Kick-off: stackable battery box for home solar storage

Installers and keen owners buy loose lithium iron phosphate cells and need a safe case for them. We will sell a stackable 51.2 V battery box kit, without cells, which they fill and close with hand tools. Plan for 2,000 a year.

**Cells.** Sixteen in series, 280 Ah, 173.7 wide, 204.5 tall and 71.0 to 72.2 mm thick depending on maker, about 5.5 kg each. Two M6 poles stand 123 mm apart on top, with the vent between them; vents must stay free. The cells stand face to face and must be pressed together with 2.5 to 3.5 kN when new. The box must disconnect itself if any cell leaves 2.5 to 3.65 V.

**Power.** 8 kW continuous, down to 45 V. One box's cells can feed 8 kA into a short circuit. Up to three boxes work in parallel on one such inverter, linked from box to box at the front. Customers' cables have M8 lugs, tightened to 10 N·m. Data goes over CAN or RS485 on 8P8C plugs. The owner must be able to read the charge and switch off by hand at the front.

**Size and handling.** At most 550 wide, 850 deep and 300 mm high as it stands in use, without customers' cables. Filled, at most 140 kg: four people lift it, but on stairs two may briefly bear it all. Boxes stand three high and must not slide off each other.

**Place.** Indoors, up to 40 °C, IP20, next to living rooms, so silent. The electronics must come out for service without unloading the cells.

**Means.** We are a sheet-metal and assembly firm with cutting, forming, welding, machining and coating in house. Outside suppliers offer castings, mouldings, extrusions, turned and pressed parts, rubber, plastics, cable work and circuit boards.

# The design

**What the numbers ask for**

8 kW at 45 V is 178 A, so I design the power path for 200 A. The cells weigh 16 × 5.5 = 88 kg, which leaves 52 kg for the kit. With a kit of about 38 kg a full box is 126 kg. Two more on top then press with about 2.5 kN, and each foot of the lowest box takes 3 × 126 × 9.81 / 4 = 930 N. If two people bear a box, each handle sees 620 N.

**Two rows, electronics in front**

One row of sixteen cells is at least 1,136 mm long, against 850 allowed. Four rows of four are 695 mm wide, against 550. Two rows of eight need about 350 by 575 mm and leave room for everything else. Electronics above the cells would cover vents and poles and have to come off for every cell check, so they go in a bay in front. The length becomes 110 for that bay, 585 for the cells and 50 behind them: 745 mm. The case is 440 wide and 250 high, on 14 mm feet.

**Pressing cells of unknown thickness**

Tie rods with loose end plates could clamp each row, but I need guides beside the cells anyway. I let those guides carry the pull. Slotted side rails and a hollow divider leave two bays 178 wide. Steel posts on their front ends take six M6 screws, which draw one compression plate toward the cells. A channel, the rear abutment, stops them at the back. The clamp force stays inside this frame.

Foam pads between the cells are the spring. A pad of 174 × 200 mm squeezed from 2 to 1.3 mm gives 85 kPa, so 34,800 mm² × 0.085 = 2.96 kN. The buyer sets the number of pads: nine for 71.7 mm cells, seven for 72.2, thirteen for 71. The plate then stands 1 to 3 mm off its posts. For loading it backs out 12 mm, and the 25 mm screws still hold 7.4 mm in the 8 mm posts.

At 3.5 kN a row, the 4 mm plate bends between its flanges: 3,500 × 170 / 8 over a section of 174 × 4² / 6 gives 160 MPa. The 3 mm web of the abutment, by the same sum over 146 mm, reaches 245 MPa. Both are S355.

**Carrying a stack**

The box above bears on a flush lid, the rim under it and the walls, so the cells carry nothing. The rim is sunk 2 mm to take the lid, whose screws are countersunk for the same reason. Closed cups in the lid hang through 30 mm sockets in the rim, and the upper box's rubber feet stand in them: 25.5 mm feet in 26.6 mm cups. A foot is 1 mm longer than its cup is deep, so the feet take the weight first. Whether a single box squeezes them until its floor bears is to be tested.

In the lowest box the weight comes down the walls, 24 mm outside the feet. That is 930 × 24 = 22 N·m, far too much for a 1.5 mm floor. A 3 mm channel across each pair of feet takes it at about 95 MPa.

Four bought folding handles, rated 80 kg each, sit over the upper rails. Their M5 screws go into 4 mm doublers inside the rails.

**From the cells to the terminals**

Positive runs through a 300 A fuse and a 250 A breaker to a bar joining two red terminals. Negative runs through the management board to two black ones. The second pair links to the next box. The breaker is the hand switch and breaks 10 kA; the fuse breaks 20 kA and backs it up.

A contactor could disconnect the cells, but its coil draws current whenever the box is on. I use MOSFETs on the management board, between two copper bars. They and the shunts lose about 24 W at 200 A, an estimate. A finned sink in front and an aluminium tray behind take the heat, and air passes sixteen 3 mm slots in each side wall, half low and half high. There is no fan.

The board could sit on the compression plate, but it would then bar the clamp screws. It rides on pillars behind the front panel instead. Panel, breaker, fuse and board come off together once the looms are unplugged and the cell cables and earth lead unbolted, and the clamp lies open.

The power bars are 25 × 4 mm, 2 A/mm² at 200 A. The series bars are 25 × 3, with slots that fit both the cell pitch and the jump across the divider. A sensing board over each row takes the cell taps and two thermistors. It sits on a steel carrier between the poles, with a window over every vent.

Each terminal is a tinned brass core moulded into a flame-retardant nylon body, held by four M4 screws in a tapped plate behind the panel. The 10 N·m of a lug bolt puts 10,000 / (4 × 16.6) = 150 N on each screw. The brass stands 1.5 mm out of its nylon, bare and live wherever no cable brings a boot, so the kit has a silicone cap for each terminal, stretched over the nylon.

**Making 2,000 a year**

Most of the case is laser cut and folded, with the inside radius equal to the sheet thickness. The tub is punched, so that the same machine forms the low floor ribs, and folded to a U. The lid cups are drawn separately and welded in; drawing them from the lid would pull its flat sheet out of shape. Series bars, at 30,000 a year, are blanked in a die. Bay liners are sawn from epoxy glass, since a laser leaves a charred, conducting edge. Breaker, fuse, screen, button, jacks, handles and fasteners are bought.

**Order of assembly**

Press in the clinch nuts, then weld doublers, cross members, rails, divider, posts, abutment, ledge, rear wall, frame and rim into the tub. Powder coat with threads and earth points masked. Fit feet and handles, pass the compression plate through the front frame, then fit liners, carriers and sensing boards. Equip the panel on the bench, connect its earth lead, screw it on, cap its terminals and plug in the looms. The buyer takes off panel and carriers, loads and clamps the cells, refits both, bolts on the bars and taps, and closes the lid.

**Check against the brief**

- Size: met, 476 wide over the handles, about 765 deep over the terminal caps, 264 high, against 550, 850 and 300.
- Filled mass: met, about 126 kg against 140. The empty kit's 38 kg is more than I like and takes two people.
- Lifting by two: met by the handles' rating, 620 N against 785 N; the wall and welds behind them are to be tested.
- Clamp force: 2.96 kN by calculation for all three cell thicknesses, against 2.5 to 3.5, if the buyer stops the plate at the right distance from its posts, as nothing shows the force. The manual must give that gap, to be set with a feeler gauge: 0.9 mm for 71 mm cells, 1.3 for 71.7 and 2.7 for 72.2. The foam's own spread is to be tested.
- Free vents: a window of 20 × 26 mm lies over each, up to 3 mm off centre with the thickest cells; to be tested against each maker's vent.
- 8 kW at 45 V: met in the copper, with 3.6 A/mm² in the 50 mm² cables and 3.3 beside a series-bar slot. MOSFET temperature at 40 °C is to be tested; at about 1.3 K/W I expect some 31 K above the air in the bay.
- Short circuit: met for one box's 8 kA by the ratings of breaker and fuse, 10 and 20 kA, for faults beyond the fuse; the MOSFETs may not survive one. Missed ahead of the fuse, where the red cable from the cells has only its sleeve and clip. Missed in a stack of three, where a fault inside one box can draw 16 kA from the others through its 10 kA breaker, and their fuses must clear it. To be tested. The breaker must break at least 16 kA and have a shunt trip, fired by the management board if its MOSFETs fail to open; it may be bigger. The fuse must move to the first cell's positive pole, ahead of the red cable; room for both breaker and fuse has to be worked out.
- Cell voltage cut-off, data and display: provided for, to be tested on finished boards. If the MOSFETs fail closed, the cut-off is missed until the breaker has its shunt trip.
- Lug torque: met at the screws; the grip of the core in its nylon is to be tested.
- Three high: met against sliding, as the feet stand in the cups; how they settle is to be tested.
- Hand switch, silence, hand tools, service without unloading: met by the breaker in front, the lack of a fan, screws and bolts no larger than M8, and a panel that brings the electronics with it, all but the sensing boards, which unscrew from above. The cell cables are bolted under the lid, so in a stack the boxes above come off first.
- IP20: met only with the lid on and a cap or boot over each terminal. The boots come with the customer's cables, so a pair left without any keeps the kit's caps. Their grip is to be tested.

Some weak spots stay open. Nothing but foam takes up the swelling of old cells, and by the sums above the abutment's web yields near 5 kN a row. The makers must say how hard their cells press with age; if it comes near that, the web must be thicker. Balancing is by small bleed resistors, so cells must be brought to equal charge before loading. Nothing limits current between boxes, so they must be at one voltage before they are linked. The management board keeps its MOSFETs off while its cells and live terminals differ by more than 0.5 V. Apart from its cells, a box loses about 70 W at 200 A, which makes 1.75 mΩ. Two boxes feeding a third then pass at most 0.5 / 0.0026 = 190 A, and the cells' own resistance lowers that. The board sees the red terminals only through the closed breaker, so the manual says to switch the MOSFETs off by the button before closing the breaker, and on after it. If the breaker closes onto MOSFETs that are on, only its own trip limits the current. To rule that out, the breaker must get an auxiliary contact, by which the board holds the MOSFETs off while the breaker is open. Dead terminals are switched on by one box at a time, in the order of the addresses, over the data link. These rules are to be tested on finished boards. The linked terminals carry 200 A for the whole stack, which suits one 8 kW inverter and no more. Three breakers together would pass 750 A, so the manual calls for a 250 A fuse that breaks 24 kA in the lead to the inverter.

**Fault currents**

Neither the stronger breaker, with its auxiliary contact and the output on the management board that trips it, nor the fuse's place at the first cell is in the model that follows. No box may be sold before the breaker, fuse and management board are changed, nor linked without the fuse in the lead to the inverter.

design.py (build123d, millimetres) builds the pieces and their assembly, and ends with product, the parts list, where each made piece names the folder of its shop programs. Its other words: bodies: what moves as one, the first standing still; joins: how the copies of a body hold; joints: a tree, each at 0 in the pose drawn; after: joints that move first; holds_by: the pair that keeps a setting, or hand, or load; stops: copies that meet at the end of a range; order: each copy with the way it comes from, and how far; show: about six seconds of the product at work; beside: lies by the product; carries: the load of its use; yearly: how many are made in a year; spec: the ratings, loads, sizes and flows of such a product; harnesses: wires and cables with their ends, holds and runs, cut to length. Part 1 of 2:

FILE: design.py
"""Stackable 51.2 V, 200 A box for sixteen LFP cells, as sold: open and without cells.
It stands in the cups of its lid, as it would on the box below; cell pads, series bars and lid screws lie in the bays until the cells are in."""
from math import asin, copysign, cos, degrees, radians, sin

from build123d import *


# Case. x runs from the middle, y from the front face; a name in _Z is a height above the case's underside.
WIDTH, LENGTH, HEIGHT = 440, 745, 250
SHEET, PANEL_T, PLATE_T, HEAVY_T = 1.5, 2, 3, 4  # every inside bend radius equals the thickness
INNER_W, REAR_Y = WIDTH - 2 * SHEET, LENGTH - SHEET
SEAM = 0.7  # play round panel and lid, before coating
CLEAR = {3: 3.4, 4: 4.5, 5: 5.5, 6: 7, 8: 9}  # screw holes
PITCH = {3: 0.5, 4: 0.7, 5: 0.8, 6: 1, 8: 1.25, 12: 0.75}
CLINCH = {4: (5.4, 7.9, 2), 5: (6.4, 8.7, 2), 6: (8.7, 11, 4), 8: (10.5, 12.7, 5.5)}  # clinch nuts: hole, body, height
STANDOFF_D = 4.2
SUNK_HOLE, SUNK_D = 5.8, 8.4  # a DIN 965 M4 head lies flush
RIM_Z, RIM_SIDE, RIM_END = HEIGHT - PANEL_T, 22.5, 12
SOCKET_D, EAR_R = 30, 27
RIM_TABS = [(x, y) for x in (-54, 54) for y in (14, LENGTH - 10)]
LID_SCREWS = [(x, y) for x in (-208, 208) for y in (15, 190, 372, 528, 688)] + RIM_TABS
HANG_Z = 232  # the case hangs by this hole for coating
FOOT_D, FOOT_H, FOOT_SEAT, BUSH_D, BUSH_L = 25.5, 14, 7, 8, 6
CUP_D, CUP_H, CUP_T, CUP_R = 28.6, FOOT_H, 1, 2.5  # the lid's cups hang through the sockets
MEMBER_W, MEMBER_H, MEMBER_Y = 40, 13, (68, 721)  # cross members over the feet
SOCKETS = [(x, y) for x in (-195, 195) for y in MEMBER_Y]

# Bays for prismatic 280 cells, 173.7 x 71.7 x 204.5, with M6 poles 123 apart
CELLS, CELL_PITCH, POLES = 8, 73, 123
CELL_Y = [(k - (CELLS - 1) / 2) * CELL_PITCH for k in range(CELLS)]  # from the middle of the bay
BAY_W, BAY_L, BAY_FRONT, BAY_Z, DIVIDER_W = 178, 585, 110, 190, 22
BAY_X, BAY_Y, BAY_REAR = (DIVIDER_W + BAY_W) / 2, BAY_FRONT + BAY_L / 2, BAY_FRONT + BAY_L
ROWS = (-BAY_X, BAY_X)
RIB_W, RIB_L, RIB_H, RIB_R = 12, 550, 3, 5
RIBS = [(row + x, BAY_Y) for row in ROWS for x in (-55, 0, 55)]
RAIL_X, RAIL_H = DIVIDER_W / 2 + BAY_W, 36
POST_T = 8
RAIL_Y = BAY_FRONT + POST_T
LEDGE_H, ABUTMENT_Z = 24, (16, 165)
PLATE_W, PLATE_H, FLANGE = 418, 174, 28
CLAMP_PLAY = 5  # the plate may stand this far off its posts in service, and 12 for loading
PLATE_Z = BAY_Z - PLATE_H / 2
POSTS, CLAMPS = (-RAIL_X - DIVIDER_W / 2, 0, RAIL_X + DIVIDER_W / 2), (-67, 67)  # clamp screws about the plate's middle

# Side walls: folding handles over the upper rails, and air slots low and high beside the front bay
HANDLE_Y, HANDLE_Z, HANDLE_HOLES = (200, 570), BAY_Z - RAIL_H / 2, [(x, z) for x in (-26, 26) for z in (-7.5, 7.5)]
BAIL_W, BAIL_DROP, BAIL_D, BAIL_AXIS, BAIL_SWING = 116, 45, 8, 8, 90
AIR_SLOT, AIR_Y, AIR_Z = (60, 3), 68, [z + 6 * k for z in (28, 168) for k in range(8)]

# Carriers and sensing boards, about the middle of a bay
CARRIER_W, CARRIER_Z, LIP_H, CARRIER_PAD_T, VENT = 62, 212, 11, 3, (20, 26, 3)
CARRIER_FEET = [(x, y) for x in (-15, 15) for y in (-BAY_L / 2 - 20, BAY_L / 2 + 20)]
PCB, SENSE_W, SENSE_ENDS, SENSE_LIFT = 1.6, 55, (-287, 295), 18
SENSE_Z = CARRIER_Z + SENSE_LIFT
SENSE_SCREWS = [(x, y) for x in (-22.5, 22.5) for y in (-277, 277)] + [(0, -CELL_PITCH), (0, CELL_PITCH)]
TAP_PADS = [(22 * side, CELL_Y[cell] + 9) for side, cell in
            [(1, 0), (-1, 0), (1, 1), (-1, 2), (1, 3), (-1, 4), (1, 5), (-1, 6), (1, 7), (-1, 7)]]
TAPS = [(0, pad, 16 - pad) for pad in range(9)] + [(1, pad + 1, pad) for pad in range(9)]  # row, pad, tap B0 to B16
TAP_REACH = 52  # from a pad to its ring lug
NTC_PADS = [(0, -212), (0, 143)]
SENSE_PLUG_Y, SENSE_PINS = -278, "NTC1A NTC0A TAP1 TAP3 TAP5 TAP7 TAP9 TAP8 TAP6 TAP4 TAP2 TAP0 NTC0B NTC1B".split()

# Front panel: places are (x, height)
PANEL_SCREWS = [(x, z) for x in (-208.5, -69.5, 69.5, 208.5) for z in (8, 236)] + [(-208.5, 100), (208.5, 100)]
FRAME_OPENING = (PLATE_W + 4, 14.5, 229)  # width, sill, lintel
TERMINAL_Z, TERMINAL_X = 210, (102, 152.5)
PAIR_X, PAIR_PITCH = sum(TERMINAL_X) / 2, TERMINAL_X[1] - TERMINAL_X[0]
RED, BLACK = ([(side * x, TERMINAL_Z) for x in TERMINAL_X] for side in (-1, 1))
TERMINAL_W, TERMINAL_T, TERMINAL_HOLES = 39, 5, 23.5
TERMINAL_SCREWS = [(x + i * TERMINAL_HOLES / 2, z + k * TERMINAL_HOLES / 2) for x, z in RED + BLACK for i in (-1, 1) for k in (-1, 1)]
NUT_PLATE_HOLES = [(x - PAIR_X, z - TERMINAL_Z) for x, z in TERMINAL_SCREWS if x > 0]
BOSS_D, BOSS_H, BOSS_GROOVE = 23, 16.5, (10.5, 13)
COLLAR_L, TERMINAL_POCKET = 10, 2
CORE_D, CORE_OUT, CORE_IN, CORE_CHAMFER, CORE_WAIST = 18, 18, 14, 0.5, (16, 1, 4)  # waist: diameter, from, to
BUTTON, BUTTON_TRAVEL, EARTH = (0, 208), 1.5, (150, 46)
SCREEN, BEZEL, GLASS = (0, 129), (136, 94, 6), (95, 54, 1)
SCREEN_BACK = (118, 76, 14)
SCREEN_SCREWS = [(x, z) for x in (-63, 63) for z in (-42, 42)]  # about the screen's middle
BREAKER, NOSE, BREAKER_SCREWS, TRIP = (-130, 97.5), (38, 92, 6), [(15, 65), (-15, -65)], (12.5, -36.5)
BREAKER_BODY, POLE_PITCH, POLE_Y = (40, 164, 58), 116, 62
TOGGLE_PIVOT, TOGGLE_SWING, TOGGLE_W, TOGGLE_T, GUARD_H = -12, 24, 13.5, 9, 10
JACKS, SERIAL_X, DRY_X, ADDRESS_X, RESET_X = (8.5, 61), 34.75, -22.5, -53, -67
LAMPS = [(-77.5, 43.5), (-66, 34), (-57.5, 34)] + [(-46 + 5.1 * k, 34) for k in range(6)]
PORT_Z, PORT_W, PORT_Y, PORT_LIFT = 41.5, 184, (2.5, 50.5), 12  # interface board: top face, width, edges, standoffs
PORT_SCREWS = [(-87, 24), (87, 13), (-87, 45), (87, 45), (-14, 24), (35, 24)]
DATA_JACK, SERVICE_JACK = (15.2, 11.9, 11.4), (13.2, 9.9, 10.2)  # 8P8C and 6P6C: width, mouth, distance of the pegs
JACK_X, JACK_Y, PEG_Y = [x + side * 8.2 for x in JACKS for side in (-1, 1)], 12.45, 8
DRY_Y, ADDRESS_Y, LAMP_Y = 7.5, 8, 1.5  # the header's pins, the switch's middle, the lamps' tips
PEGS = [(x + side * jack[2] / 2, PEG_Y) for xs, jack in ((JACK_X, DATA_JACK), ([SERIAL_X], SERVICE_JACK)) for x in xs for side in (-1, 1)]
SHELF_Z = PORT_Z - PCB - PORT_LIFT

# Power path: cells, fuse, breaker, red terminals; cells, management board (BMS), black terminals
BAR_W, BAR_T, FUSE_PITCH, FUSE_T, FUSE_TILT, LUG_T, LUG_L, LUG_D, LOCK_T = 25, 4, 50.8, 2, 35, 2.6, 37, 12.4, 2
LINE_Z, LOAD_Z = BREAKER[1] - POLE_PITCH / 2, BREAKER[1] + POLE_PITCH / 2
FUSE_END = (BREAKER[0] + FUSE_PITCH * cos(radians(FUSE_TILT)), LINE_Z + FUSE_PITCH * sin(radians(FUSE_TILT)))
CLIP, CLIP_LIFT, CLIP_D, CLIP_W, CLIP_T, CLIP_GRIP, CLIP_REACH = (0, 173), 50, 13, 12, 1.4, 3, 14.5  # two P-clips on one pillar

# The BMS rides on a tray behind the front panel and comes off with it; places are about its origin
CELL_BAR_X, PACK_BAR_X, BANK_Z, BANK_H = 45, 130, -2, 110  # the bars on both sides of the MOSFET banks
BMS, BMS_X, BMS_H, BMS_LIFT = (TERMINAL_X[1] - PACK_BAR_X, 102), (-95, 160), 156, 8
TRAY_LIFT, TRAY_MARGIN, TRAY_PAD_T, TRAY_SCREWS = 90, 16, 5.5, [(-103, 13), (-103, 68), (168, -45), (168, 45)]
TRAY_Y = PANEL_T + TRAY_LIFT + PLATE_T  # its back
BMS_Y = TRAY_Y - BMS_LIFT - PCB  # the face with the parts
BAR_BOLT, BAR_HOLES = -42, (-22, 20, 47)  # along a bar
BAR_BOLTS = [(x, BANK_Z + BAR_BOLT) for x in (CELL_BAR_X, PACK_BAR_X)]
BAR_SCREWS = [(x, BANK_Z + z) for x in (CELL_BAR_X, PACK_BAR_X) for z in BAR_HOLES]
SINK_X, SINK_W, SINK_L, SINK_H, SINK_BASE, SINK_GAP, GAP_PAD_T = (CELL_BAR_X + PACK_BAR_X) / 2, 52, 130, 26, 4, 5, 3.5
SINK_HOLES = (-60, 60)
BMS_SCREWS = [(x, z) for x in (BMS_X[0] + 6, CELL_BAR_X, BMS_X[1] - 6) for z in (6 - BMS_H / 2, BMS_H / 2 - 6)]
SINK_SCREWS = [(SINK_X, BANK_Z + z) for z in SINK_HOLES]
BMS_PLUGS, PORT_PLUGS = [(-65, 62), (80, 71), (-58, -48), (20, 66)], [(-62, 44), (10, 44)]  # left, right, link, button; link, screen
LINK, SCREEN_LINK = ["+5V", "GND", "SCL", "GND", "SDA"], ["+5V", "GND", "LCD_TX", "LCD_RX"]

# Fittings for the cells. The clamp squeezes each pad to 1.3, which gives 2.9 kN a row. A row takes as many pads as leave
# the plate 1 to 3 off its posts: nine with cells of 71.7, seven at 72.2, all thirteen at 71
ROW_PADS = 13
LINER_T, LINER_W, LINER_L, LINER_H = 0.5, 174, BAY_L - 2, 182
CELL_Z, CELL_PAD_T, CELL_PAD_H, CUT_R = SHEET + RIB_H + LINER_T, 2, 200, 3
SERIES_SPAN, SERIES_PLAY, SERIES_T = round((CELL_PITCH + 2 * BAY_X - POLES) / 2), 3, 3

ON = (Align.CENTER, Align.CENTER, Align.MIN)
UNDER = (Align.CENTER, Align.CENTER, Align.MAX)


def folded(t, *points):
    """Section of sheet t thick, bent along its centre line."""
    with BuildSketch() as section:
        with BuildLine():
            FilletPolyline(*points, radius=1.5 * t)
        trace(line_width=t)
    return section.sketch


def wall_outline(top, play=0):
    """The tub's inside, seen from the front."""
    with BuildSketch() as outline:
        with Locations((0, SHEET + play)):
            Rectangle(INNER_W - 2 * play, top - SHEET - play, align=(Align.CENTER, Align.MIN))
        fillet(outline.vertices().group_by(Axis.Y)[0], SHEET)
    return outline.sketch


def make_tub():
    side = (WIDTH - SHEET) / 2
    with BuildPart() as tub:
        with BuildSketch(Plane.XZ):
            add(folded(SHEET, (-side, HEIGHT), (-side, SHEET / 2), (side, SHEET / 2), (side, HEIGHT)))
        extrude(amount=LENGTH, dir=(0, 1, 0))
        for level, mode in ((SHEET, Mode.ADD), (0, Mode.SUBTRACT)):  # embossed ribs under the cells
            with BuildSketch(Plane.XY.offset(level)):
                with Locations(*RIBS):
                    RectangleRounded(RIB_W + 2 * RIB_H, RIB_L + 2 * RIB_H, RIB_R + RIB_H)
            extrude(amount=RIB_H, taper=45, mode=mode)
        with Locations(*SOCKETS):
            Hole(CLEAR[6] / 2)
        with BuildSketch(Plane.YZ):
            with Locations(*[(y, HANDLE_Z) for y in HANDLE_Y]), Locations(*HANDLE_HOLES):
                Circle(CLEAR[5] / 2)
            with Locations(*[(AIR_Y, z) for z in AIR_Z]):
                SlotOverall(*AIR_SLOT)
        extrude(amount=WIDTH, both=True, mode=Mode.SUBTRACT)
    return tub.part


def make_handle_doubler():
    """Takes a handle's screws inside the rail, and leads their pull to the rail's flanges."""
    with BuildPart() as doubler:
        add(cut_sheet(BAIL_W, RAIL_H - 4 * SHEET, HEAVY_T))
        with Locations(*HANDLE_HOLES):
            Hole(2.5)
    return doubler.part


def make_cross_member():
    """Leads the weight of a stack from the side walls into a pair of feet."""
    leg = (MEMBER_W - PLATE_T) / 2
    with BuildPart() as member:
        with BuildSketch(Plane.YZ):
            add(folded(PLATE_T, (-leg, MEMBER_H), (-leg, PLATE_T / 2), (leg, PLATE_T / 2), (leg, MEMBER_H)))
        extrude(amount=INNER_W / 2 - SHEET, both=True)
        with Locations(*[(x, 0) for x, _ in SOCKETS[::2]]):
            Hole(CLINCH[6][0] / 2)
    return member.part


def make_rear_wall():
    with BuildPart() as wall:
        extrude(wall_outline(HEIGHT), SHEET)
        with Locations((0, HANG_Z)):
            Hole(2)
    return wall.part


def make_front_frame():
    width, sill, lintel = FRAME_OPENING
    with BuildPart() as frame:
        with BuildSketch():
            add(wall_outline(RIM_Z - PANEL_T))
            with Locations((0, (sill + lintel) / 2)):
                RectangleRounded(width, lintel - sill, 1, mode=Mode.SUBTRACT)
            with Locations(*PANEL_SCREWS[-2:]):
                RectangleRounded(15, 16, 2)
        extrude(amount=PANEL_T)
        with Locations(*PANEL_SCREWS):
            Hole(CLINCH[4][0] / 2)
    return frame.part


def make_rim():
    """Seat of the lid, with sockets for the feet of the next box."""
    middle, length, opening = (0, (PANEL_T + REAR_Y) / 2), REAR_Y - PANEL_T, INNER_W - 2 * RIM_SIDE
    with BuildPart() as rim:
        with BuildSketch():
            with Locations(middle):
                Rectangle(INNER_W, length)
                Rectangle(opening, length - 2 * RIM_END, mode=Mode.SUBTRACT)
            with Locations(*SOCKETS):
                Circle(EAR_R)
            with Locations(*RIM_TABS):
                RectangleRounded(30, 14, 1)
            with Locations((0, PANEL_T + RIM_END)), GridLocations(opening, 0, 2, 1):
                RectangleRounded(60, 18, 1)
            with Locations(middle):
                Rectangle(INNER_W, length, mode=Mode.INTERSECT)
        extrude(amount=PANEL_T)
        with Locations(*SOCKETS):
            Hole(SOCKET_D / 2)
        with Locations(*LID_SCREWS):
            Hole(CLINCH[4][0] / 2)
    return rim.part


def make_side_rail():
    width, flange = INNER_W / 2 - RAIL_X, (RAIL_H - SHEET) / 2
    with BuildPart() as rail:
        with BuildSketch(Plane.XZ):
            add(folded(SHEET, (width, flange), (SHEET / 2, flange), (SHEET / 2, -flange), (width, -flange)))
        extrude(amount=(REAR_Y - RAIL_Y) / 2, both=True)
        with BuildSketch():
            with Locations((16.5, 0)), GridLocations(0, 52, 1, 11):
                SlotOverall(32, 16, rotation=90)
        extrude(amount=RAIL_H, mode=Mode.SUBTRACT)
    return rail.part


def make_divider_half():
    """Two of these, one upside down, are welded into a closed wall."""
    wall, top = (SHEET - DIVIDER_W) / 2, (BAY_Z - SHEET) / 2
    with BuildPart() as half:
        with BuildSketch(Plane.XZ):
            add(folded(SHEET, (wall, SHEET - top), (wall, top - SHEET / 2), (DIVIDER_W / 2, top - SHEET / 2)))
        extrude(amount=(BAY_REAR - RAIL_Y) / 2, both=True)
        with BuildSketch():
            with Locations((0.5, 0)), GridLocations(0, 44.5, 1, 13):
                RectangleRounded(11, 26, 4)
        extrude(amount=BAY_Z, mode=Mode.SUBTRACT)
    return half.part


def make_post():
    with BuildPart() as post:
        with Locations((0, 0, SHEET)):
            Box(DIVIDER_W, POST_T, BAY_Z - SHEET, align=ON)
        with Locations(Plane.XZ), Locations(*[(0, PLATE_Z + z) for z in CLAMPS]):
            Hole(3)
    return post.part


def make_rear_abutment():
    depth, low, high = REAR_Y - BAY_REAR, ABUTMENT_Z[0] + PLATE_T / 2, ABUTMENT_Z[1] - PLATE_T / 2
    with BuildPart() as abutment:
        with BuildSketch(Plane.YZ):
            add(folded(PLATE_T, (depth, low), (PLATE_T / 2, low), (PLATE_T / 2, high), (depth, high)))
        extrude(amount=RAIL_X, both=True)
    return abutment.part


def make_rear_ledge():
    with BuildPart() as ledge:
        with BuildSketch(Plane.YZ):
            add(folded(SHEET, (SHEET / 2, -LEDGE_H), (SHEET / 2, -SHEET / 2), (REAR_Y - BAY_REAR, -SHEET / 2)))
        extrude(amount=RAIL_X, both=True)
        with Locations(*[(row + x, y - BAY_L / 2) for row in ROWS for x, y in CARRIER_FEET if y > 0]):
            Hole(CLINCH[4][0] / 2)
    return ledge.part


def make_compression_plate():
    edge = (PLATE_H - HEAVY_T) / 2
    with BuildPart() as plate:
        with BuildSketch(Plane.YZ):
            add(folded(HEAVY_T, (-edge, FLANGE), (-edge, HEAVY_T / 2), (edge, HEAVY_T / 2), (edge, FLANGE)))
        extrude(amount=PLATE_W / 2, both=True)
        with BuildSketch(), GridLocations(PLATE_W, 0, 2, 1):  # notches pass the tabs of the front frame
            RectangleRounded(22, 30, 3)
        extrude(amount=HEAVY_T, mode=Mode.SUBTRACT)
        with Locations(*[(x, z) for x in POSTS for z in CLAMPS]):
            Hole(CLEAR[6] / 2)
        with Locations(Plane.XZ.offset(-edge)), Locations(*[(row + x, y - BAY_L / 2) for row in ROWS for x, y in CARRIER_FEET if y > 0]):
            Hole(CLINCH[4][0] / 2, HEAVY_T)
    return plate.part


def vent_windows():
    """One over the vent of each cell."""
    with BuildSketch() as windows:
        with GridLocations(0, CELL_PITCH, 1, CELLS):
            RectangleRounded(*VENT)
    return windows.sketch


def make_board_carrier():
    lip, leg, foot = (CARRIER_W - SHEET) / 2, BAY_L / 2 + 4, BAY_Z - CARRIER_Z + SHEET / 2
    toe = BAY_L / 2 + FLANGE
    with BuildPart() as carrier:
        with BuildSketch(Plane.XZ):
            add(folded(SHEET, (-lip, LIP_H), (-lip, SHEET / 2), (lip, SHEET / 2), (lip, LIP_H)))
        extrude(amount=BAY_L / 2 - 2, both=True)
        chamfer(carrier.edges().filter_by(Axis.X).group_by(Axis.Z)[-1], 6)
        with BuildSketch(Plane.YZ):
            add(folded(SHEET, (-toe, foot), (-leg, foot), (-leg, SHEET / 2), (leg, SHEET / 2), (leg, foot), (toe, foot)))
        extrude(amount=CARRIER_W / 2 - 2 * SHEET, both=True)
        extrude(vent_windows(), SHEET, mode=Mode.SUBTRACT)
        with Locations(*SENSE_SCREWS):
            Hole(STANDOFF_D / 2)
        with BuildSketch(), Locations(*CARRIER_FEET):
            SlotCenterToCenter(CLAMP_PLAY, CLEAR[4], rotation=90)
        extrude(amount=BAY_Z - CARRIER_Z, mode=Mode.SUBTRACT)
    return carrier.part


def make_carrier_pad():
    with BuildPart() as pad:
        add(cut_sheet(CARRIER_W - 12, BAY_L - 10, CARRIER_PAD_T))
        extrude(vent_windows(), CARRIER_PAD_T, mode=Mode.SUBTRACT)
    return pad.part


def make_sensing_board():
    with BuildPart() as board:
        with BuildSketch():
            with Locations((0, sum(SENSE_ENDS) / 2)):
                RectangleRounded(SENSE_W, SENSE_ENDS[1] - SENSE_ENDS[0], 2)
            add(vent_windows(), mode=Mode.SUBTRACT)
        extrude(amount=PCB)
        with Locations(*SENSE_SCREWS):
            Hole(CLEAR[3] / 2)
    return board.part


def make_front_panel():
    windows = [(BREAKER, NOSE[0] + 1, NOSE[1] + 1), (SCREEN, SCREEN_BACK[0] + 1, SCREEN_BACK[1] + 1),
               ((ADDRESS_X, PORT_Z + 6), 12.5, 11), ((DRY_X, PORT_Z + 4), 17.5, 9), ((SERIAL_X, PORT_Z + 6), 14.5, 17)]
    windows += [((x, PORT_Z + 6), 32.8, 17) for x in JACKS]  # twin 8P8C jacks
    holes = [(RED + BLACK, BOSS_D + 1), (TERMINAL_SCREWS, CLEAR[4]), ([BUTTON], 12.4), ([EARTH], CLINCH[5][0]),
             (LAMPS + [(RESET_X, PORT_Z + 4)], 3.4), (about(BREAKER, BREAKER_SCREWS), CLEAR[4]), (about(SCREEN, SCREEN_SCREWS), CLEAR[3])]
    with BuildPart() as panel:
        with BuildSketch():
            add(wall_outline(RIM_Z, SEAM))
            for place, width, height in windows:
                with Locations(place):
                    RectangleRounded(width, height, 0.5, mode=Mode.SUBTRACT)
            for places, d in holes:
                with Locations(*places):
                    Circle(d / 2, mode=Mode.SUBTRACT)
        extrude(amount=-PANEL_T)
        with Locations(*PANEL_SCREWS):
            CounterSinkHole(SUNK_HOLE / 2, SUNK_D / 2, counter_sink_angle=90)
    return panel.part


def make_interface_bracket():
    with BuildPart() as bracket:
        with BuildSketch(Plane.YZ):
            add(folded(SHEET, (PANEL_T + SHEET / 2, -12.5), (PANEL_T + SHEET / 2, SHEET / 2), (PORT_Y[1] + 1, SHEET / 2)))
        extrude(amount=PORT_W / 2 + 2, both=True)
        with Locations(*PORT_SCREWS):
            Hole(STANDOFF_D / 2)
    return bracket.part


def make_interface_board():
    with BuildPart() as board:
        with BuildSketch(), Locations((0, sum(PORT_Y) / 2)):
            RectangleRounded(PORT_W, PORT_Y[1] - PORT_Y[0], 2)
        extrude(amount=PCB)
        with Locations(*PORT_SCREWS):
            Hole(CLEAR[3] / 2)
        with Locations(*PEGS):
            Hole(1.6)
    return board.part


def make_bms_board():
    with BuildPart() as board:
        with BuildSketch(), Locations((sum(BMS_X) / 2, 0)):
            RectangleRounded(BMS_X[1] - BMS_X[0], BMS_H, 2)
        extrude(amount=PCB)
        with Locations(*BMS_SCREWS, *SINK_SCREWS, *BAR_SCREWS):
            Hole(CLEAR[3] / 2)
        with Locations(*BAR_BOLTS):  # room for the bars' nuts
            Hole(7)
        with Locations((CLIP[0] - BMS[0], CLIP[1] - BMS[1])):  # the driver's way to the cable clips
            Hole(3.25)
    return board.part


def make_bms_tray():
    """Carries the BMS clear of the cell clamp, and spreads its heat."""
    with BuildPart() as tray:
        with BuildSketch(), Locations((sum(BMS_X) / 2, 0)):
            RectangleRounded(BMS_X[1] - BMS_X[0] + 2 * TRAY_MARGIN, BMS_H, CUT_R)
        extrude(amount=PLATE_T)
        with Locations(*BMS_SCREWS, *SINK_SCREWS):
            Hole(STANDOFF_D / 2)
        with Locations(*TRAY_SCREWS):
            Hole(CLEAR[6] / 2)  # wide, as the pillars stand on weld studs
        with Locations(*BAR_BOLTS, (FUSE_END[0] - BMS[0], FUSE_END[1] - BMS[1])):  # clear of live bolts, and of the fuse's spanner
            Hole(11)
        with Locations(*BAR_SCREWS):
            Hole(5)
        with Locations(*[(x - BMS[0], z - BMS[1]) for x, z in CLAMP_SCREWS if x >= 0]):  # room for the clamp screws' heads
            Hole(7)
    return tray.part


def make_bms_bar():
    """Screwed and soldered flat on the board, so that the bolt's torque only shears the joint."""
    with BuildPart() as bar:
        add(cut_sheet(BAR_W, BANK_H, BAR_T))
        with Locations((0, BAR_BOLT)):
            Hole(CLINCH[8][0] / 2)
        with Locations(*[(0, z) for z in BAR_HOLES]):
            Hole(1.5)
    return bar.part


def make_heat_sink():
    with BuildPart() as sink:
        with BuildSketch(Plane.XZ):
            Rectangle(SINK_W, SINK_BASE, align=(Align.CENTER, Align.MIN))
            with GridLocations(10, 0, 6, 1):
                Rectangle(2, SINK_H, align=(Align.CENTER, Align.MIN))
        extrude(amount=SINK_L / 2, both=True)
        with Locations(*[(0, y) for y in SINK_HOLES]):
            Hole(CLEAR[3] / 2)
    return sink.part


def make_negative_bar():
    """Joins a pair of terminals."""
    with BuildPart() as bar:
        add(cut_sheet(PAIR_PITCH + BAR_W, BAR_W, -BAR_T))
        with GridLocations(PAIR_PITCH, 0, 2, 1):
            Hole(CLEAR[8] / 2)
    return bar.part


def make_positive_bar():
    """The same head, with a stem that steps over the breaker to its load terminal."""
    x, step, pole, depth = BREAKER[0] + PAIR_X, -24, LOAD_Z - TERMINAL_Z, CORE_IN - POLE_Y - BAR_T / 2
    with BuildPart() as bar:
        add(make_negative_bar())
        with BuildSketch(Plane.YZ.offset(x)):
            add(folded(BAR_T, (0, -BAR_T / 2), (step, -BAR_T / 2), (step, depth), (pole - BAR_W / 2, depth)))
        extrude(amount=BAR_W / 2, both=True)
        with Locations((x, pole)):
            Hole(CLEAR[8] / 2)
    return bar.part


def make_nut_plate():
    """Behind the panel, it takes the eight flange screws of a pair of terminals."""
    with BuildPart() as plate:
        add(cut_sheet(PAIR_PITCH + TERMINAL_W, TERMINAL_HOLES + 11.5, HEAVY_T))
        with GridLocations(PAIR_PITCH, 0, 2, 1):
            Hole((BOSS_D + 1) / 2)
        with Locations(*NUT_PLATE_HOLES):
            Hole(2)
    return plate.part


def make_terminal_core():
    """Tapped M8 for a lug M8; waist and knurl key it in its body."""
    waist, start, end = CORE_WAIST
    with BuildPart() as core:
        with Locations((0, 0, -CORE_IN)):
            Cylinder(CORE_D / 2, CORE_IN + CORE_OUT, align=ON)
        chamfer(core.edges().filter_by(GeomType.CIRCLE), CORE_CHAMFER)
        with BuildSketch(Plane.XY.offset(start)):
            Circle(CORE_D)
            Circle(waist / 2, mode=Mode.SUBTRACT)
        extrude(amount=end - start, mode=Mode.SUBTRACT)
        Hole(4)
    return core.part


def make_terminal_body():
    r, (low, high) = BOSS_D / 2, BOSS_GROOVE
    with BuildPart() as body:
        with BuildSketch():
            RectangleRounded(TERMINAL_W, TERMINAL_W, 6)
        extrude(amount=TERMINAL_T, taper=2)
        fillet(body.edges().group_by(Axis.Z)[-1], 1)
        with BuildSketch():  # cored from behind
            RectangleRounded(TERMINAL_W - 5, TERMINAL_W - 5, 3.5)
            with GridLocations(TERMINAL_HOLES + 2, TERMINAL_HOLES + 2, 2, 2):
                RectangleRounded(11, 11, 4, mode=Mode.SUBTRACT)
        extrude(amount=TERMINAL_POCKET, mode=Mode.SUBTRACT)
        with BuildSketch(Plane.XZ):  # collar through the panel, and boss with the groove for a boot
            Polygon((0, -COLLAR_L), (r - 0.2, -COLLAR_L), (r, 0), (r, TERMINAL_POCKET), (r - 0.2, low), (r - 0.9, low + 0.5), (r - 0.9, high - 0.5),
                    (r - 0.2, high), (r - 0.3, BOSS_H - 0.5), (r - 0.8, BOSS_H), (0, BOSS_H), align=None)
        revolve()
        with GridLocations(TERMINAL_HOLES, TERMINAL_HOLES, 2, 2):
            Hole(CLEAR[4] / 2)
        add(make_terminal_core(), mode=Mode.SUBTRACT)
        Hole(4)
    return body.part


def make_terminal_cap():
    """Covers a terminal without a cable; moulded 0.5 under size, and drawn as it sits, stretched over the boss."""
    bore, low = BOSS_D / 2 - 0.2, BOSS_GROOVE[0]
    with BuildPart() as cap:
        with Locations((0, 0, low)):
            Cylinder(bore + 2, CORE_OUT + 2 - low, align=ON)
        fillet(cap.edges().group_by(Axis.Z)[-1], 1)
        with Locations((0, 0, low)):
            Cylinder(bore, BOSS_H - low, align=ON, mode=Mode.SUBTRACT)
            Cylinder(CORE_D / 2 + 0.5, CORE_OUT + 0.5 - low, align=ON, mode=Mode.SUBTRACT)
    return cap.part


def make_foot():
    with BuildPart() as foot:
        Cone(FOOT_D / 2 - 0.5, FOOT_D / 2, FOOT_H, align=ON)
        fillet(foot.edges().group_by(Axis.Z)[0], 1.5)
        Cone(6.5, 6.25, FOOT_H - FOOT_SEAT, align=ON, mode=Mode.SUBTRACT)
        Hole(BUSH_D / 2 - 0.15)
    return foot.part


def make_lid():
    with BuildPart() as lid:
        with BuildSketch():
            RectangleRounded(INNER_W - 2 * SEAM, REAR_Y - SEAM, 1, align=(Align.CENTER, Align.MIN))
            RectangleRounded(80, 16, 4)  # a lip over the panel, to lift it by
        extrude(amount=-PANEL_T)
        with Locations(*SOCKETS):
            Hole(CUP_D / 2 + 0.1)
        with Locations(*LID_SCREWS):
            CounterSinkHole(SUNK_HOLE / 2, SUNK_D / 2, counter_sink_angle=90)
    return lid.part


def make_lid_cup():
    """Shuts a socket and centres a foot of the next box, which settles until its floor lies on the lid and walls."""
    with BuildPart() as cup:
        add(cup_form(0, CUP_H))
        add(cup_form(CUP_T, CUP_H), mode=Mode.SUBTRACT)
    return cup.part


def cup_form(inset, top):
    with BuildPart() as form:
        with Locations((0, 0, inset)):
            Cylinder(CUP_D / 2 - inset, top - inset, align=ON)
        fillet(form.edges().group_by(Axis.Z)[0], CUP_R + CUP_T - inset)
    return form.part


def make_series_bar():
    """From pole to pole (M6) along a row; the slots also reach across the divider."""
    with BuildPart() as bar:
        with BuildSketch():
            RectangleRounded(BAR_W, SERIES_SPAN + BAR_W, CUT_R)
            with GridLocations(0, SERIES_SPAN, 1, 2):
                SlotCenterToCenter(SERIES_PLAY, CLEAR[6], rotation=90, mode=Mode.SUBTRACT)
        extrude(amount=SERIES_T)
    return bar.part


def cut_sheet(length, width, t):
    with BuildPart() as sheet:
        with BuildSketch():
            RectangleRounded(length, width, CUT_R)
        extrude(amount=t)
    return sheet.part


def liner(width, length):
    with BuildPart() as sheet:
        Box(width, length, LINER_T, align=ON)
    return sheet.part


def make_side_liner():
    return liner(LINER_H, LINER_L)


def make_floor_liner():
    return liner(LINER_W, LINER_L)


def make_end_liner():
    return liner(LINER_W, LINER_H)


def make_lid_liner():
    return cut_sheet(2 * RAIL_X, BAY_L, LINER_T)


def make_cell_pad():
    return cut_sheet(LINER_W, CELL_PAD_H, CELL_PAD_T)


def make_thermal_pad():
    return cut_sheet(SINK_W - 10, BANK_H, GAP_PAD_T)


def make_tray_pad():
    return cut_sheet(PACK_BAR_X - CELL_BAR_X - BAR_W, BANK_H, TRAY_PAD_T)


# Bought units


def make_handle_plate():
    """Two knuckles carry the bail, and the ledges over them stop it square to the wall."""
    with BuildPart() as plate:
        add(cut_sheet(BAIL_W + 16, RAIL_H, PLATE_T))
        with GridLocations(BAIL_W - 32, 0, 2, 1):
            Box(15, 2 * BAIL_D, 2 * BAIL_AXIS, align=ON)
        with Locations((0, BAIL_D)), GridLocations(BAIL_W - 17, 0, 2, 1):
            Box(30, BAIL_D, 2 * BAIL_AXIS + 2, align=ON)
        with Locations((0, 0, BAIL_AXIS)):
            Cylinder(BAIL_D / 2 + 0.1, BAIL_W - 17, rotation=(0, 90, 0), mode=Mode.SUBTRACT)
        with Locations(*HANDLE_HOLES):
            Hole(CLEAR[5] / 2)
    return plate.part


def make_handle_bail():
    half = [(BAIL_W / 2 - 23, 0), (BAIL_W / 2, 0), (BAIL_W / 2, -BAIL_DROP)]
    with BuildPart() as bail:
        with BuildLine() as rod:
            FilletPolyline(*half, *[(-x, y) for x, y in half[::-1]], radius=BAIL_D)
        with BuildSketch(rod.line ^ 0):
            Circle(BAIL_D / 2)
        sweep()
        with Locations((0, -BAIL_DROP)):  # grip
            Cylinder(7, BAIL_W - 3 * BAIL_D, rotation=(0, 90, 0))
    return bail.part


def make_breaker_case():
    """Its shoulders lie on the back of the panel at z = 0; the ends of the well stop the toggle."""
    swing = radians(TOGGLE_SWING)
    well = 2 * ((GUARD_H - TOGGLE_PIVOT) * sin(swing) + TOGGLE_T / 2) / cos(swing)
    with BuildPart() as case:
        Box(*NOSE, align=ON)
        Box(22, 45, GUARD_H, align=ON)
        chamfer(case.edges().group_by(Axis.Z)[-1], 1)
        Box(*BREAKER_BODY, align=UNDER)
        with Locations((0, 0, TOGGLE_PIVOT)):
            Box(TOGGLE_W + 1, well, GUARD_H - TOGGLE_PIVOT, align=ON, mode=Mode.SUBTRACT)
            Cylinder(19.1, TOGGLE_W + 1, rotation=(0, 90, 0), mode=Mode.SUBTRACT)
        with Locations(*BREAKER_SCREWS):
            Hole(2, 10)
        with Locations((0, 0, PANEL_T - POLE_Y)), GridLocations(0, POLE_PITCH, 1, 2):
            Box(20, 20, 18, align=ON, mode=Mode.SUBTRACT)
    return case.part


def make_breaker_terminal():
    with BuildPart() as terminal:
        Box(20, 20, 18, align=UNDER)
        Hole(4)
    return terminal.part


def make_breaker_toggle():
    with BuildPart() as toggle:
        Box(TOGGLE_W, TOGGLE_T, 32, align=ON)
        fillet(toggle.edges().group_by(Axis.Z)[-1], 1)
    return toggle.part


def make_breaker_flag():
    """The drum that shuts the well and shows the contacts' position."""
    with BuildPart() as flag:
        Cylinder(19, TOGGLE_W + 0.8, rotation=(0, 90, 0))
        add(make_breaker_toggle(), mode=Mode.SUBTRACT)
    return flag.part


def make_fuse():  # strip fuse 50.8
    with BuildPart() as fuse:
        with BuildSketch():
            RectangleRounded(FUSE_PITCH + 18, 18, 2)
        extrude(amount=FUSE_T / 2, both=True)
        with Locations((0, 0, -FUSE_T / 2)):
            Box(26, 22, 16, align=ON)
        with GridLocations(FUSE_PITCH, 0, 2, 1):
            Hole(CLEAR[8] / 2)
    return fuse.part


def make_screen_case():
    with BuildPart() as case:
        with BuildSketch():
            RectangleRounded(*BEZEL[:2], 3)
        extrude(amount=BEZEL[2])
        chamfer(case.edges().group_by(Axis.Z)[-1], 1.5)
        with Locations((0, 0, BEZEL[2])):
            Box(*GLASS[:2], 1.5, align=UNDER, mode=Mode.SUBTRACT)
        Box(*SCREEN_BACK, align=UNDER)
        with Locations(*SCREEN_SCREWS):
            Hole(1.5, 5)
    return case.part


def make_screen_glass():
    with BuildPart() as glass:
        Box(*GLASS, align=ON)
    return glass.part


def make_button_body():
    with BuildPart() as body:
        Cylinder(7, 1.5, align=ON)
        chamfer(body.edges().sort_by(Axis.Z)[-1], 0.8)
        Cylinder(6, 12, align=UNDER)
        Cylinder(5, 18, align=UNDER)
        with GridLocations(5, 0, 2, 1):
            Box(0.5, 2.2, 23, align=UNDER)
        Hole(4.6, 1.1 + BUTTON_TRAVEL)
    return body.part


def make_jack(width, mouth, pegs):
    """Modular jack to IEC 60603-7, latch down."""
    with BuildPart() as jack:
        Box(width, 18, 13.5, align=(Align.CENTER, Align.MIN, Align.MIN))
        with BuildSketch(Plane.XZ), Locations((0, 11.5)):
            for size in ((mouth, 6.9), (6.2, 8.5), (4, 10)):
                Rectangle(*size, align=(Align.CENTER, Align.MAX))
        extrude(amount=-14, mode=Mode.SUBTRACT)
        with Locations((0, PEG_Y)), GridLocations(pegs, 0, 2, 1):
            Cylinder(1.5, PCB, align=UNDER)
    return jack.part


def make_dry_header():
    """The origin is on its row of pins, 8 behind the mouth."""
    with BuildPart() as header:
        with Locations((0, -8)):
            Box(16.6, 9.2, 7.3, align=(Align.CENTER, Align.MIN, Align.MIN))
        with BuildSketch(Plane.XZ.offset(8)), Locations((0, 4.2)), GridLocations(3.81, 0, 4, 1):
            RectangleRounded(3.2, 4.4, 1)
            Rectangle(0.8, 0.8, mode=Mode.SUBTRACT)
        extrude(amount=-7, mode=Mode.SUBTRACT)
    return header.part


def make_address_switch():
    with BuildPart() as switch:
        Box(11.7, 10.8, 10, align=ON)
        Box(11.7, 5, 1.3, align=ON, mode=Mode.SUBTRACT)  # it stands on its two rows of legs
        with Locations((0, -5.4, 2.5)), GridLocations(2.54, 0, 4, 1):
            Box(1.7, 3, 6, align=ON, mode=Mode.SUBTRACT)
    return switch.part


def make_address_lever():
    with BuildPart() as lever:
        with Locations((0, -3.9, 6)):
            Box(1.5, 4, 2.5, align=(Align.CENTER, Align.MAX, Align.MIN))
    return lever.part


def make_cable_clip():
    """P-clip; the origin is under the cable."""
    loop, knee, upper = (CLIP_D + CLIP_T) / 2, 1 + CLIP_T / 2, CLIP_GRIP - CLIP_T / 2
    fall = asin((CLIP_D / 2 + CLIP_T - upper - knee) / (loop + knee))
    root, end = (loop + knee) * cos(fall), CLIP_REACH + CLIP_W / 2
    with BuildPart() as clip:
        with BuildSketch(Plane.XZ):
            with BuildLine():
                Line((end, CLIP_T / 2), (0, CLIP_T / 2))
                CenterArc((0, CLIP_D / 2 + CLIP_T), loop, -90, -270 - degrees(fall))
                CenterArc((root, upper + knee), knee, 180 - degrees(fall), 90 + degrees(fall))
                Line((root, upper), (end, upper))
            trace(line_width=CLIP_T)
        extrude(amount=CLIP_W / 2, both=True)
        fillet(clip.edges().filter_by(Axis.Z).group_by(Axis.X)[-1], 0.4 * CLIP_W)
        with Locations((CLIP_REACH, 0)):
            Hole(2.65)
    return clip.part


def make_main_lug():
    """The cable leaves its barrel at the origin, along +x."""
    with BuildPart() as lug:
        with BuildSketch(Plane.YZ):
            Circle(LUG_D / 2 - 0.1)
        extrude(amount=-LUG_L / 2)
        with Locations((-LUG_L, 0, -LUG_D / 2)):
            Cylinder(10, LUG_T, align=ON)
            Box(26, 11, LUG_T, align=(Align.MIN, Align.CENTER, Align.MIN))
            Hole(4.2)
    return lug.part


def make_thermistor():
    """Sold on its twin lead, which hangs over the board's edge until it is taped to a cell."""
    with BuildPart() as sensor:
        with BuildLine(Plane.XZ) as lead:
            Spline((0, 2), (-20, 7), (-54, -24), tangents=((-3, 1), (0, -1)))
        with BuildSketch(lead.line ^ 0):
            Circle(0.8)
        sweep()
        Box(5, 2, 3.2, align=ON)
        with Locations(lead.line @ 1):
            Cylinder(1.5, 8)
        fillet(sensor.edges().sort_by(Axis.Z)[0], 1.2)
    return sensor.part


def make_ring(bore, d, height):
    """Washer, spacer, standoff or plain button."""
    # spring and lock washers are drawn pressed flat, standoffs without their clinch heads
    with BuildPart() as ring:
        Cylinder(d / 2, height, align=ON)
        if bore:
            Hole(bore / 2)
    return ring.part


def make_weld_stud(m, length):
    with BuildPart() as stud:
        Cylinder(m / 2 + 0.75, 0.8, align=ON)
        Cylinder(m / 2, length, align=ON)
    return stud.part


def make_pillar(m, d, length):
    """Spacer or insulator, tapped at both ends; the recess takes a weld stud's flange."""
    with BuildPart() as pillar:
        Cylinder(d / 2, length, align=ON)
        with Locations((0, 0, 0), (0, 0, length)):
            Hole(m / 2, 2.5 * m)
            Hole(m / 2 + 1, 1)
    return pillar.part


def make_clinch_nut(m):
    shank, d, height = CLINCH[m]
    with BuildPart() as nut:
        Cylinder(d / 2, height, align=ON)
        Cylinder(shank / 2, 0.9, align=UNDER)
        Hole(m / 2)
    return nut.part


def make_hexagon(m, flats, height, length=0):
    """A bolt, or without a length a nut."""
    with BuildPart() as part:
        with BuildSketch():
            RegularPolygon(flats / 2, 6, major_radius=False)
        extrude(amount=height)
        if length:
            Cylinder(m / 2, length, align=UNDER)
        else:
            Hole(m / 2)
    return part.part


def make_cap_screw(m, length, head):
    with BuildPart() as screw:
        Cylinder(head / 2, m, align=ON)
        chamfer(screw.edges().sort_by(Axis.Z)[-1], m / 10)
        Cylinder(m / 2, length, align=UNDER)
        with BuildSketch(Plane.XY.offset(m)):
            RegularPolygon((m - 1) / 2, 6, major_radius=False)
        extrude(amount=-m / 2, mode=Mode.SUBTRACT)
    return screw.part


def make_cross_screw(m, length, head, height=0):
    """Pan head, or without a height countersunk."""
    with BuildPart() as screw:
        if height:
            Cylinder(head / 2, height, align=ON)
            fillet(screw.edges().sort_by(Axis.Z)[-1], height / 2)
        else:
            Cone(m / 2, SUNK_D / 2, (SUNK_D - m) / 2, align=UNDER)
            Cylinder(head / 2, length, mode=Mode.INTERSECT)
        Cylinder(m / 2, length, align=UNDER)
        with Locations((0, 0, height)), PolarLocations(0, 2, angular_range=180):
            Box(m, m / 4, m * 0.8, mode=Mode.SUBTRACT)
    return screw.part


def loom_nets(row):
    """What each pin of a row's sensing plug is to the BMS."""
    nets = {f"TAP{pad}": f"B{tap}" for r, pad, tap in TAPS if r == row}
    nets |= {"NTC0A": f"TS{2 * row}", "NTC1A": f"TS{2 * row + 1}", "NTC0B": "TS_RETURN", "NTC1B": "TS_RETURN"}
    return [nets.get(pin, "-") for pin in SENSE_PINS]


# Places


def about(middle, places):
    return [(middle[0] + a, middle[1] + b) for a, b in places]


def point(x, y, z):
    return [x, y, CUP_T + FOOT_H + z]


def up(x, y, z):
    return Location(point(x, y, z))


def down(x, y, z):
    return Location(point(x, y, z), (180, 0, 0))


def front(x, z, y=0):
    return Location(point(x, y, z), (90, 0, 0))


def back(x, z, y=PANEL_T):
    return Location(point(x, y, z), (-90, 0, 0))


def lug(joint, angle, flipped=False):
    """Under a joint's washer; its barrel lies on the bolt head's side, unless it is flipped."""
    return joint * Rot(0, 0, angle) * Pos(LUG_L, 0, -LUG_T / 2) * Rot(180 * flipped, 0, 0) * Pos(0, 0, (LUG_D - LUG_T) / 2)


CARRIER_SCREWS = [p for row in ROWS for p in about((row, BAY_Y), CARRIER_FEET)]
BOARD_POSTS = [p for row in ROWS for p in about((row, BAY_Y), SENSE_SCREWS)]
CLAMP_SCREWS = [(x, PLATE_Z + z) for x in POSTS for z in CLAMPS]
HANDLES = [up(side * WIDTH / 2, y, HANDLE_Z) * Rot(90, 90 * side, 0) for side in (-1, 1) for y in HANDLE_Y]
BAILS = [p * Pos(0, 0, BAIL_AXIS) for p in HANDLES]
POWER_JOINTS = [*[back(*p, CORE_IN + BAR_T) for p in RED + BLACK[:1]], back(BREAKER[0], LOAD_Z, POLE_Y + BAR_T), back(BREAKER[0], LINE_Z, POLE_Y + FUSE_T),
                back(*FUSE_END, POLE_Y + FUSE_T + LUG_T), back(*BLACK[1], CORE_IN + BAR_T + LUG_T)]
BMS_JOINTS = [front(*p, BMS_Y - BAR_T - LUG_T) for p in about(BMS, BAR_BOLTS)]
MAIN_LUGS = [lug(POWER_JOINTS[5], -50, flipped=True), lug(BMS_JOINTS[0], 120), lug(BMS_JOINTS[1], 90), lug(POWER_JOINTS[6], 90)]
CLIPS = [back(*CLIP, PANEL_T + CLIP_LIFT + CLIP_GRIP * k) * Rot(0, 0, 180 * k) * Pos(-CLIP_REACH, 0) for k in (0, 1)]
TOGGLE = front(*BREAKER, PANEL_T - TOGGLE_PIVOT) * Rot(-TOGGLE_SWING, 0, 0)
LID = Location((0, sum(MEMBER_Y), CUP_H), (0, 0, 180))
EARTH_STUDS = [up(160, MEMBER_Y[0], SHEET + PLATE_T), back(180, 75)]  # for the lead from case to panel

if __name__ == "__main__":
    rail, half, post, foot = make_side_rail(), make_divider_half(), make_post(), make_foot()
    carrier, carrier_pad, sensing = make_board_carrier(), make_carrier_pad(), make_sensing_board()
    core, body, bms_bar, series_bar = make_terminal_core(), make_terminal_body(), make_bms_bar(), make_series_bar()
    clinch, sunk = make_clinch_nut(4), make_cross_screw(4, 8, 7.5)
    m3, m4, cap = make_cross_screw(3, 6, 5.6, 2.4), make_cross_screw(4, 8, 8, 3.1), make_cap_screw(4, 12, 7)
    m5, stud = make_cross_screw(5, 12, 9.5, 3.7), make_weld_stud(5, 10)
    assembly = Compound(children=[
        up(0, 0, 0) * make_tub(),  # Tub-1
        front(0, 0, LENGTH) * make_rear_wall(),  # Rear wall-1
        front(0, 0, 2 * PANEL_T) * make_front_frame(),  # Front frame-1
        up(0, 0, RIM_Z - PANEL_T) * make_rim(),  # Rim-1
        *[up(side * RAIL_X, (RAIL_Y + REAR_Y) / 2, z) * Rot(0, 0, 90 - 90 * side) * rail
          for z in (PLATE_Z + CLAMPS[0], BAY_Z - RAIL_H / 2) for side in (-1, 1)],  # Side rail
        *[up(0, (RAIL_Y + BAY_REAR) / 2, (BAY_Z + SHEET) / 2) * Rot(0, turn, 0) * half for turn in (180, 0)],  # Divider half
        *[up(x, BAY_FRONT + POST_T / 2, 0) * post for x in POSTS],  # Post
        up(0, BAY_REAR, 0) * make_rear_abutment(),  # Rear abutment-1
        up(0, BAY_REAR, BAY_Z) * make_rear_ledge(),  # Rear ledge-1
        *[back(*p, 2 * PANEL_T) * clinch for p in PANEL_SCREWS],  # Frame nut
        *[down(*p, RIM_Z - PANEL_T) * clinch for p in LID_SCREWS],  # Rim nut
        *[down(x, y, BAY_Z - (SHEET if y > BAY_Y else HEAVY_T)) * clinch for x, y in CARRIER_SCREWS],  # Carrier nut
        *[up(0, y, SHEET) * make_cross_member() for y in MEMBER_Y],  # Cross member
        *[up(*p, SHEET + PLATE_T) * make_clinch_nut(6) for p in SOCKETS],  # Foot nut
        *[up(*p, -FOOT_H) * foot for p in SOCKETS],  # Foot
        *[down(*p, 0) * make_ring(6.2, BUSH_D, BUSH_L) for p in SOCKETS],  # Foot bush
        *[down(*p, -BUSH_L) * make_cross_screw(6, 16, 12, 4.6) for p in SOCKETS],  # Foot screw
        *[p * Pos(0, 0, -SHEET - HEAVY_T) * make_handle_doubler() for p in HANDLES],  # Handle doubler
        *[p * make_handle_plate() for p in HANDLES],  # Handle plate
        *[p * make_handle_bail() for p in BAILS],  # Handle bail
        *[p * Pos(*hole, PLATE_T) * m5 for p in HANDLES for hole in HANDLE_HOLES],  # Handle screw
        front(0, PLATE_Z, BAY_FRONT) * make_compression_plate(),  # Compression plate-1
        *[front(*p, BAY_FRONT - HEAVY_T) * make_ring(6.4, 12, 1.6) for p in CLAMP_SCREWS],  # Clamp washer
        *[front(*p, BAY_FRONT - HEAVY_T - 1.6) * make_cap_screw(6, 25, 10) for p in CLAMP_SCREWS],  # Clamp screw
        *[back(*p) * stud for p in about(BMS, TRAY_SCREWS) + [CLIP]],  # Pillar stud
        *[back(*p) * make_pillar(5, 10, TRAY_LIFT) for p in about(BMS, TRAY_SCREWS)],  # Tray pillar
        front(*BMS, TRAY_Y) * make_bms_tray(),  # BMS tray-1
        *[back(*p, TRAY_Y) * m5 for p in about(BMS, TRAY_SCREWS)],  # Tray screw
        front(*BMS, TRAY_Y - PLATE_T) * Pos(SINK_X, BANK_Z) * make_tray_pad(),  # Tray pad-1
        *[front(*p, TRAY_Y) * make_ring(3, STANDOFF_D, BMS_LIFT) for p in about(BMS, BMS_SCREWS + SINK_SCREWS)],  # BMS standoff
        front(*BMS, BMS_Y + PCB) * make_bms_board(),  # BMS board-1
        *[front(*p, BMS_Y) * m3 for p in about(BMS, BMS_SCREWS)],  # BMS screw
        *[front(*BMS, BMS_Y) * Pos(x, BANK_Z) * bms_bar for x in (CELL_BAR_X, PACK_BAR_X)],  # BMS bar
        *[back(*p, BMS_Y + PCB) * make_cross_screw(3, 5, 5.6, 2.4) for p in about(BMS, BAR_SCREWS)],  # Bar screw
        front(*BMS, BMS_Y - SINK_GAP + GAP_PAD_T) * Pos(SINK_X, BANK_Z) * make_thermal_pad(),  # Thermal pad-1
        front(*BMS, BMS_Y - SINK_GAP) * Pos(SINK_X, BANK_Z) * make_heat_sink(),  # Heat sink-1
        *[front(*p, BMS_Y) * make_ring(3.2, 6, SINK_GAP) for p in about(BMS, SINK_SCREWS)],  # Sink spacer
        *[front(*p, BMS_Y - SINK_GAP - SINK_BASE) * make_cross_screw(3, 16, 5.6, 2.4) for p in about(BMS, SINK_SCREWS)],  # Sink screw
        *[up(x, BAY_Y, CARRIER_Z) * carrier for x in ROWS],  # Board carrier
        *[up(x, BAY_Y, CARRIER_Z - CARRIER_PAD_T) * carrier_pad for x in ROWS],  # Carrier pad
        *[up(*p, BAY_Z + SHEET) * m4 for p in CARRIER_SCREWS],  # Carrier screw
        *[up(*p, CARRIER_Z) * make_ring(3, STANDOFF_D, SENSE_LIFT) for p in BOARD_POSTS],  # Sensing standoff
        *[up(x, BAY_Y, SENSE_Z) * sensing for x in ROWS],  # Sensing board
        *[up(*p, SENSE_Z + PCB) * m3 for p in BOARD_POSTS],  # Sensing screw
        *[up(*p, SENSE_Z + PCB) * make_thermistor() for row in ROWS for p in about((row, BAY_Y), NTC_PADS)],  # Thermistor
        front(0, 0) * make_front_panel(),  # Front panel-1
        *[front(*p) * sunk for p in PANEL_SCREWS],  # Panel screw
        back(*EARTH) * make_clinch_nut(5),  # Earth nut-1
        *[p * stud for p in EARTH_STUDS],  # Earth stud
        *[p * Pos(0, 0, 1.8) * make_ring(5.3, 10, 0.6) for p in EARTH_STUDS],  # Stud washer
        *[p * Pos(0, 0, 2.4) * make_hexagon(5, 8, 4.7) for p in EARTH_STUDS],  # Stud nut
        *[back(side * PAIR_X, TERMINAL_Z) * make_nut_plate() for side in (-1, 1)],  # Nut plate
        *[front(*p) * core for p in RED + BLACK],  # Terminal core
        *[front(*p) * body for p in RED],  # Red terminal body
        *[front(*p) * body for p in BLACK],  # Black terminal body
        *[front(*p, -TERMINAL_T) * make_ring(4.1, 7.6, 0.9) for p in TERMINAL_SCREWS],  # Flange washer
        *[front(*p, -TERMINAL_T - 0.9) * cap for p in TERMINAL_SCREWS],  # Flange screw
        *[front(*p) * make_terminal_cap() for p in RED + BLACK],  # Terminal cap
        front(*BREAKER, PANEL_T) * make_breaker_case(),  # Breaker case-1
        *[back(BREAKER[0], z, POLE_Y) * make_breaker_terminal() for z in (LINE_Z, LOAD_Z)],  # Breaker terminal

        TOGGLE * make_breaker_toggle(),  # Breaker toggle-1
        TOGGLE * make_breaker_flag(),  # Breaker flag-1
        front(*about(BREAKER, [TRIP])[0], PANEL_T - NOSE[2]) * make_ring(0, 6, 0.6),  # Breaker test button-1
        *[front(*p) * make_cross_screw(4, 10, 8, 3.1) for p in about(BREAKER, BREAKER_SCREWS)],  # Breaker screw
        front(-PAIR_X, TERMINAL_Z, CORE_IN) * make_positive_bar(),  # Positive bar-1
        front(PAIR_X, TERMINAL_Z, CORE_IN) * make_negative_bar(),  # Negative bar-1
        back(*FUSE_END) * make_weld_stud(8, 16),  # Insulator stud-1
        back(*FUSE_END) * make_pillar(8, 30, POLE_Y - PANEL_T),  # Fuse insulator-1
        back(*FUSE_END, POLE_Y + FUSE_T / 2) * Rot(0, 0, -FUSE_TILT) * Pos(-FUSE_PITCH / 2, 0) * make_fuse(),  # Fuse-1
        *[p * make_main_lug() for p in MAIN_LUGS],  # Main lug
        *[p * make_ring(8.4, 18, LOCK_T) for p in POWER_JOINTS + BMS_JOINTS],  # Spring washer
        *[p * Pos(0, 0, LOCK_T) * make_hexagon(8, 13, 5.3, 20) for p in POWER_JOINTS],  # Power bolt
        *[p * Pos(0, 0, LOCK_T) * make_hexagon(8, 13, 5.3, 16) for p in BMS_JOINTS],  # BMS bolt
        *[back(*p, BMS_Y) * make_clinch_nut(8) for p in about(BMS, BAR_BOLTS)],  # Power nut
        back(*CLIP) * make_pillar(5, 10, CLIP_LIFT),  # Clip pillar-1
        *[p * make_cable_clip() for p in CLIPS],  # Cable clip
        back(*CLIP, PANEL_T + CLIP_LIFT + 2 * CLIP_GRIP) * m5,  # Clip screw-1
        front(*SCREEN) * make_screen_case(),  # Screen case-1
        front(*SCREEN, 1.5 - BEZEL[2]) * make_screen_glass(),  # Screen glass-1
        *[back(*p) * m3 for p in about(SCREEN, SCREEN_SCREWS)],  # Screen screw
        front(*BUTTON) * make_button_body(),  # Button body-1
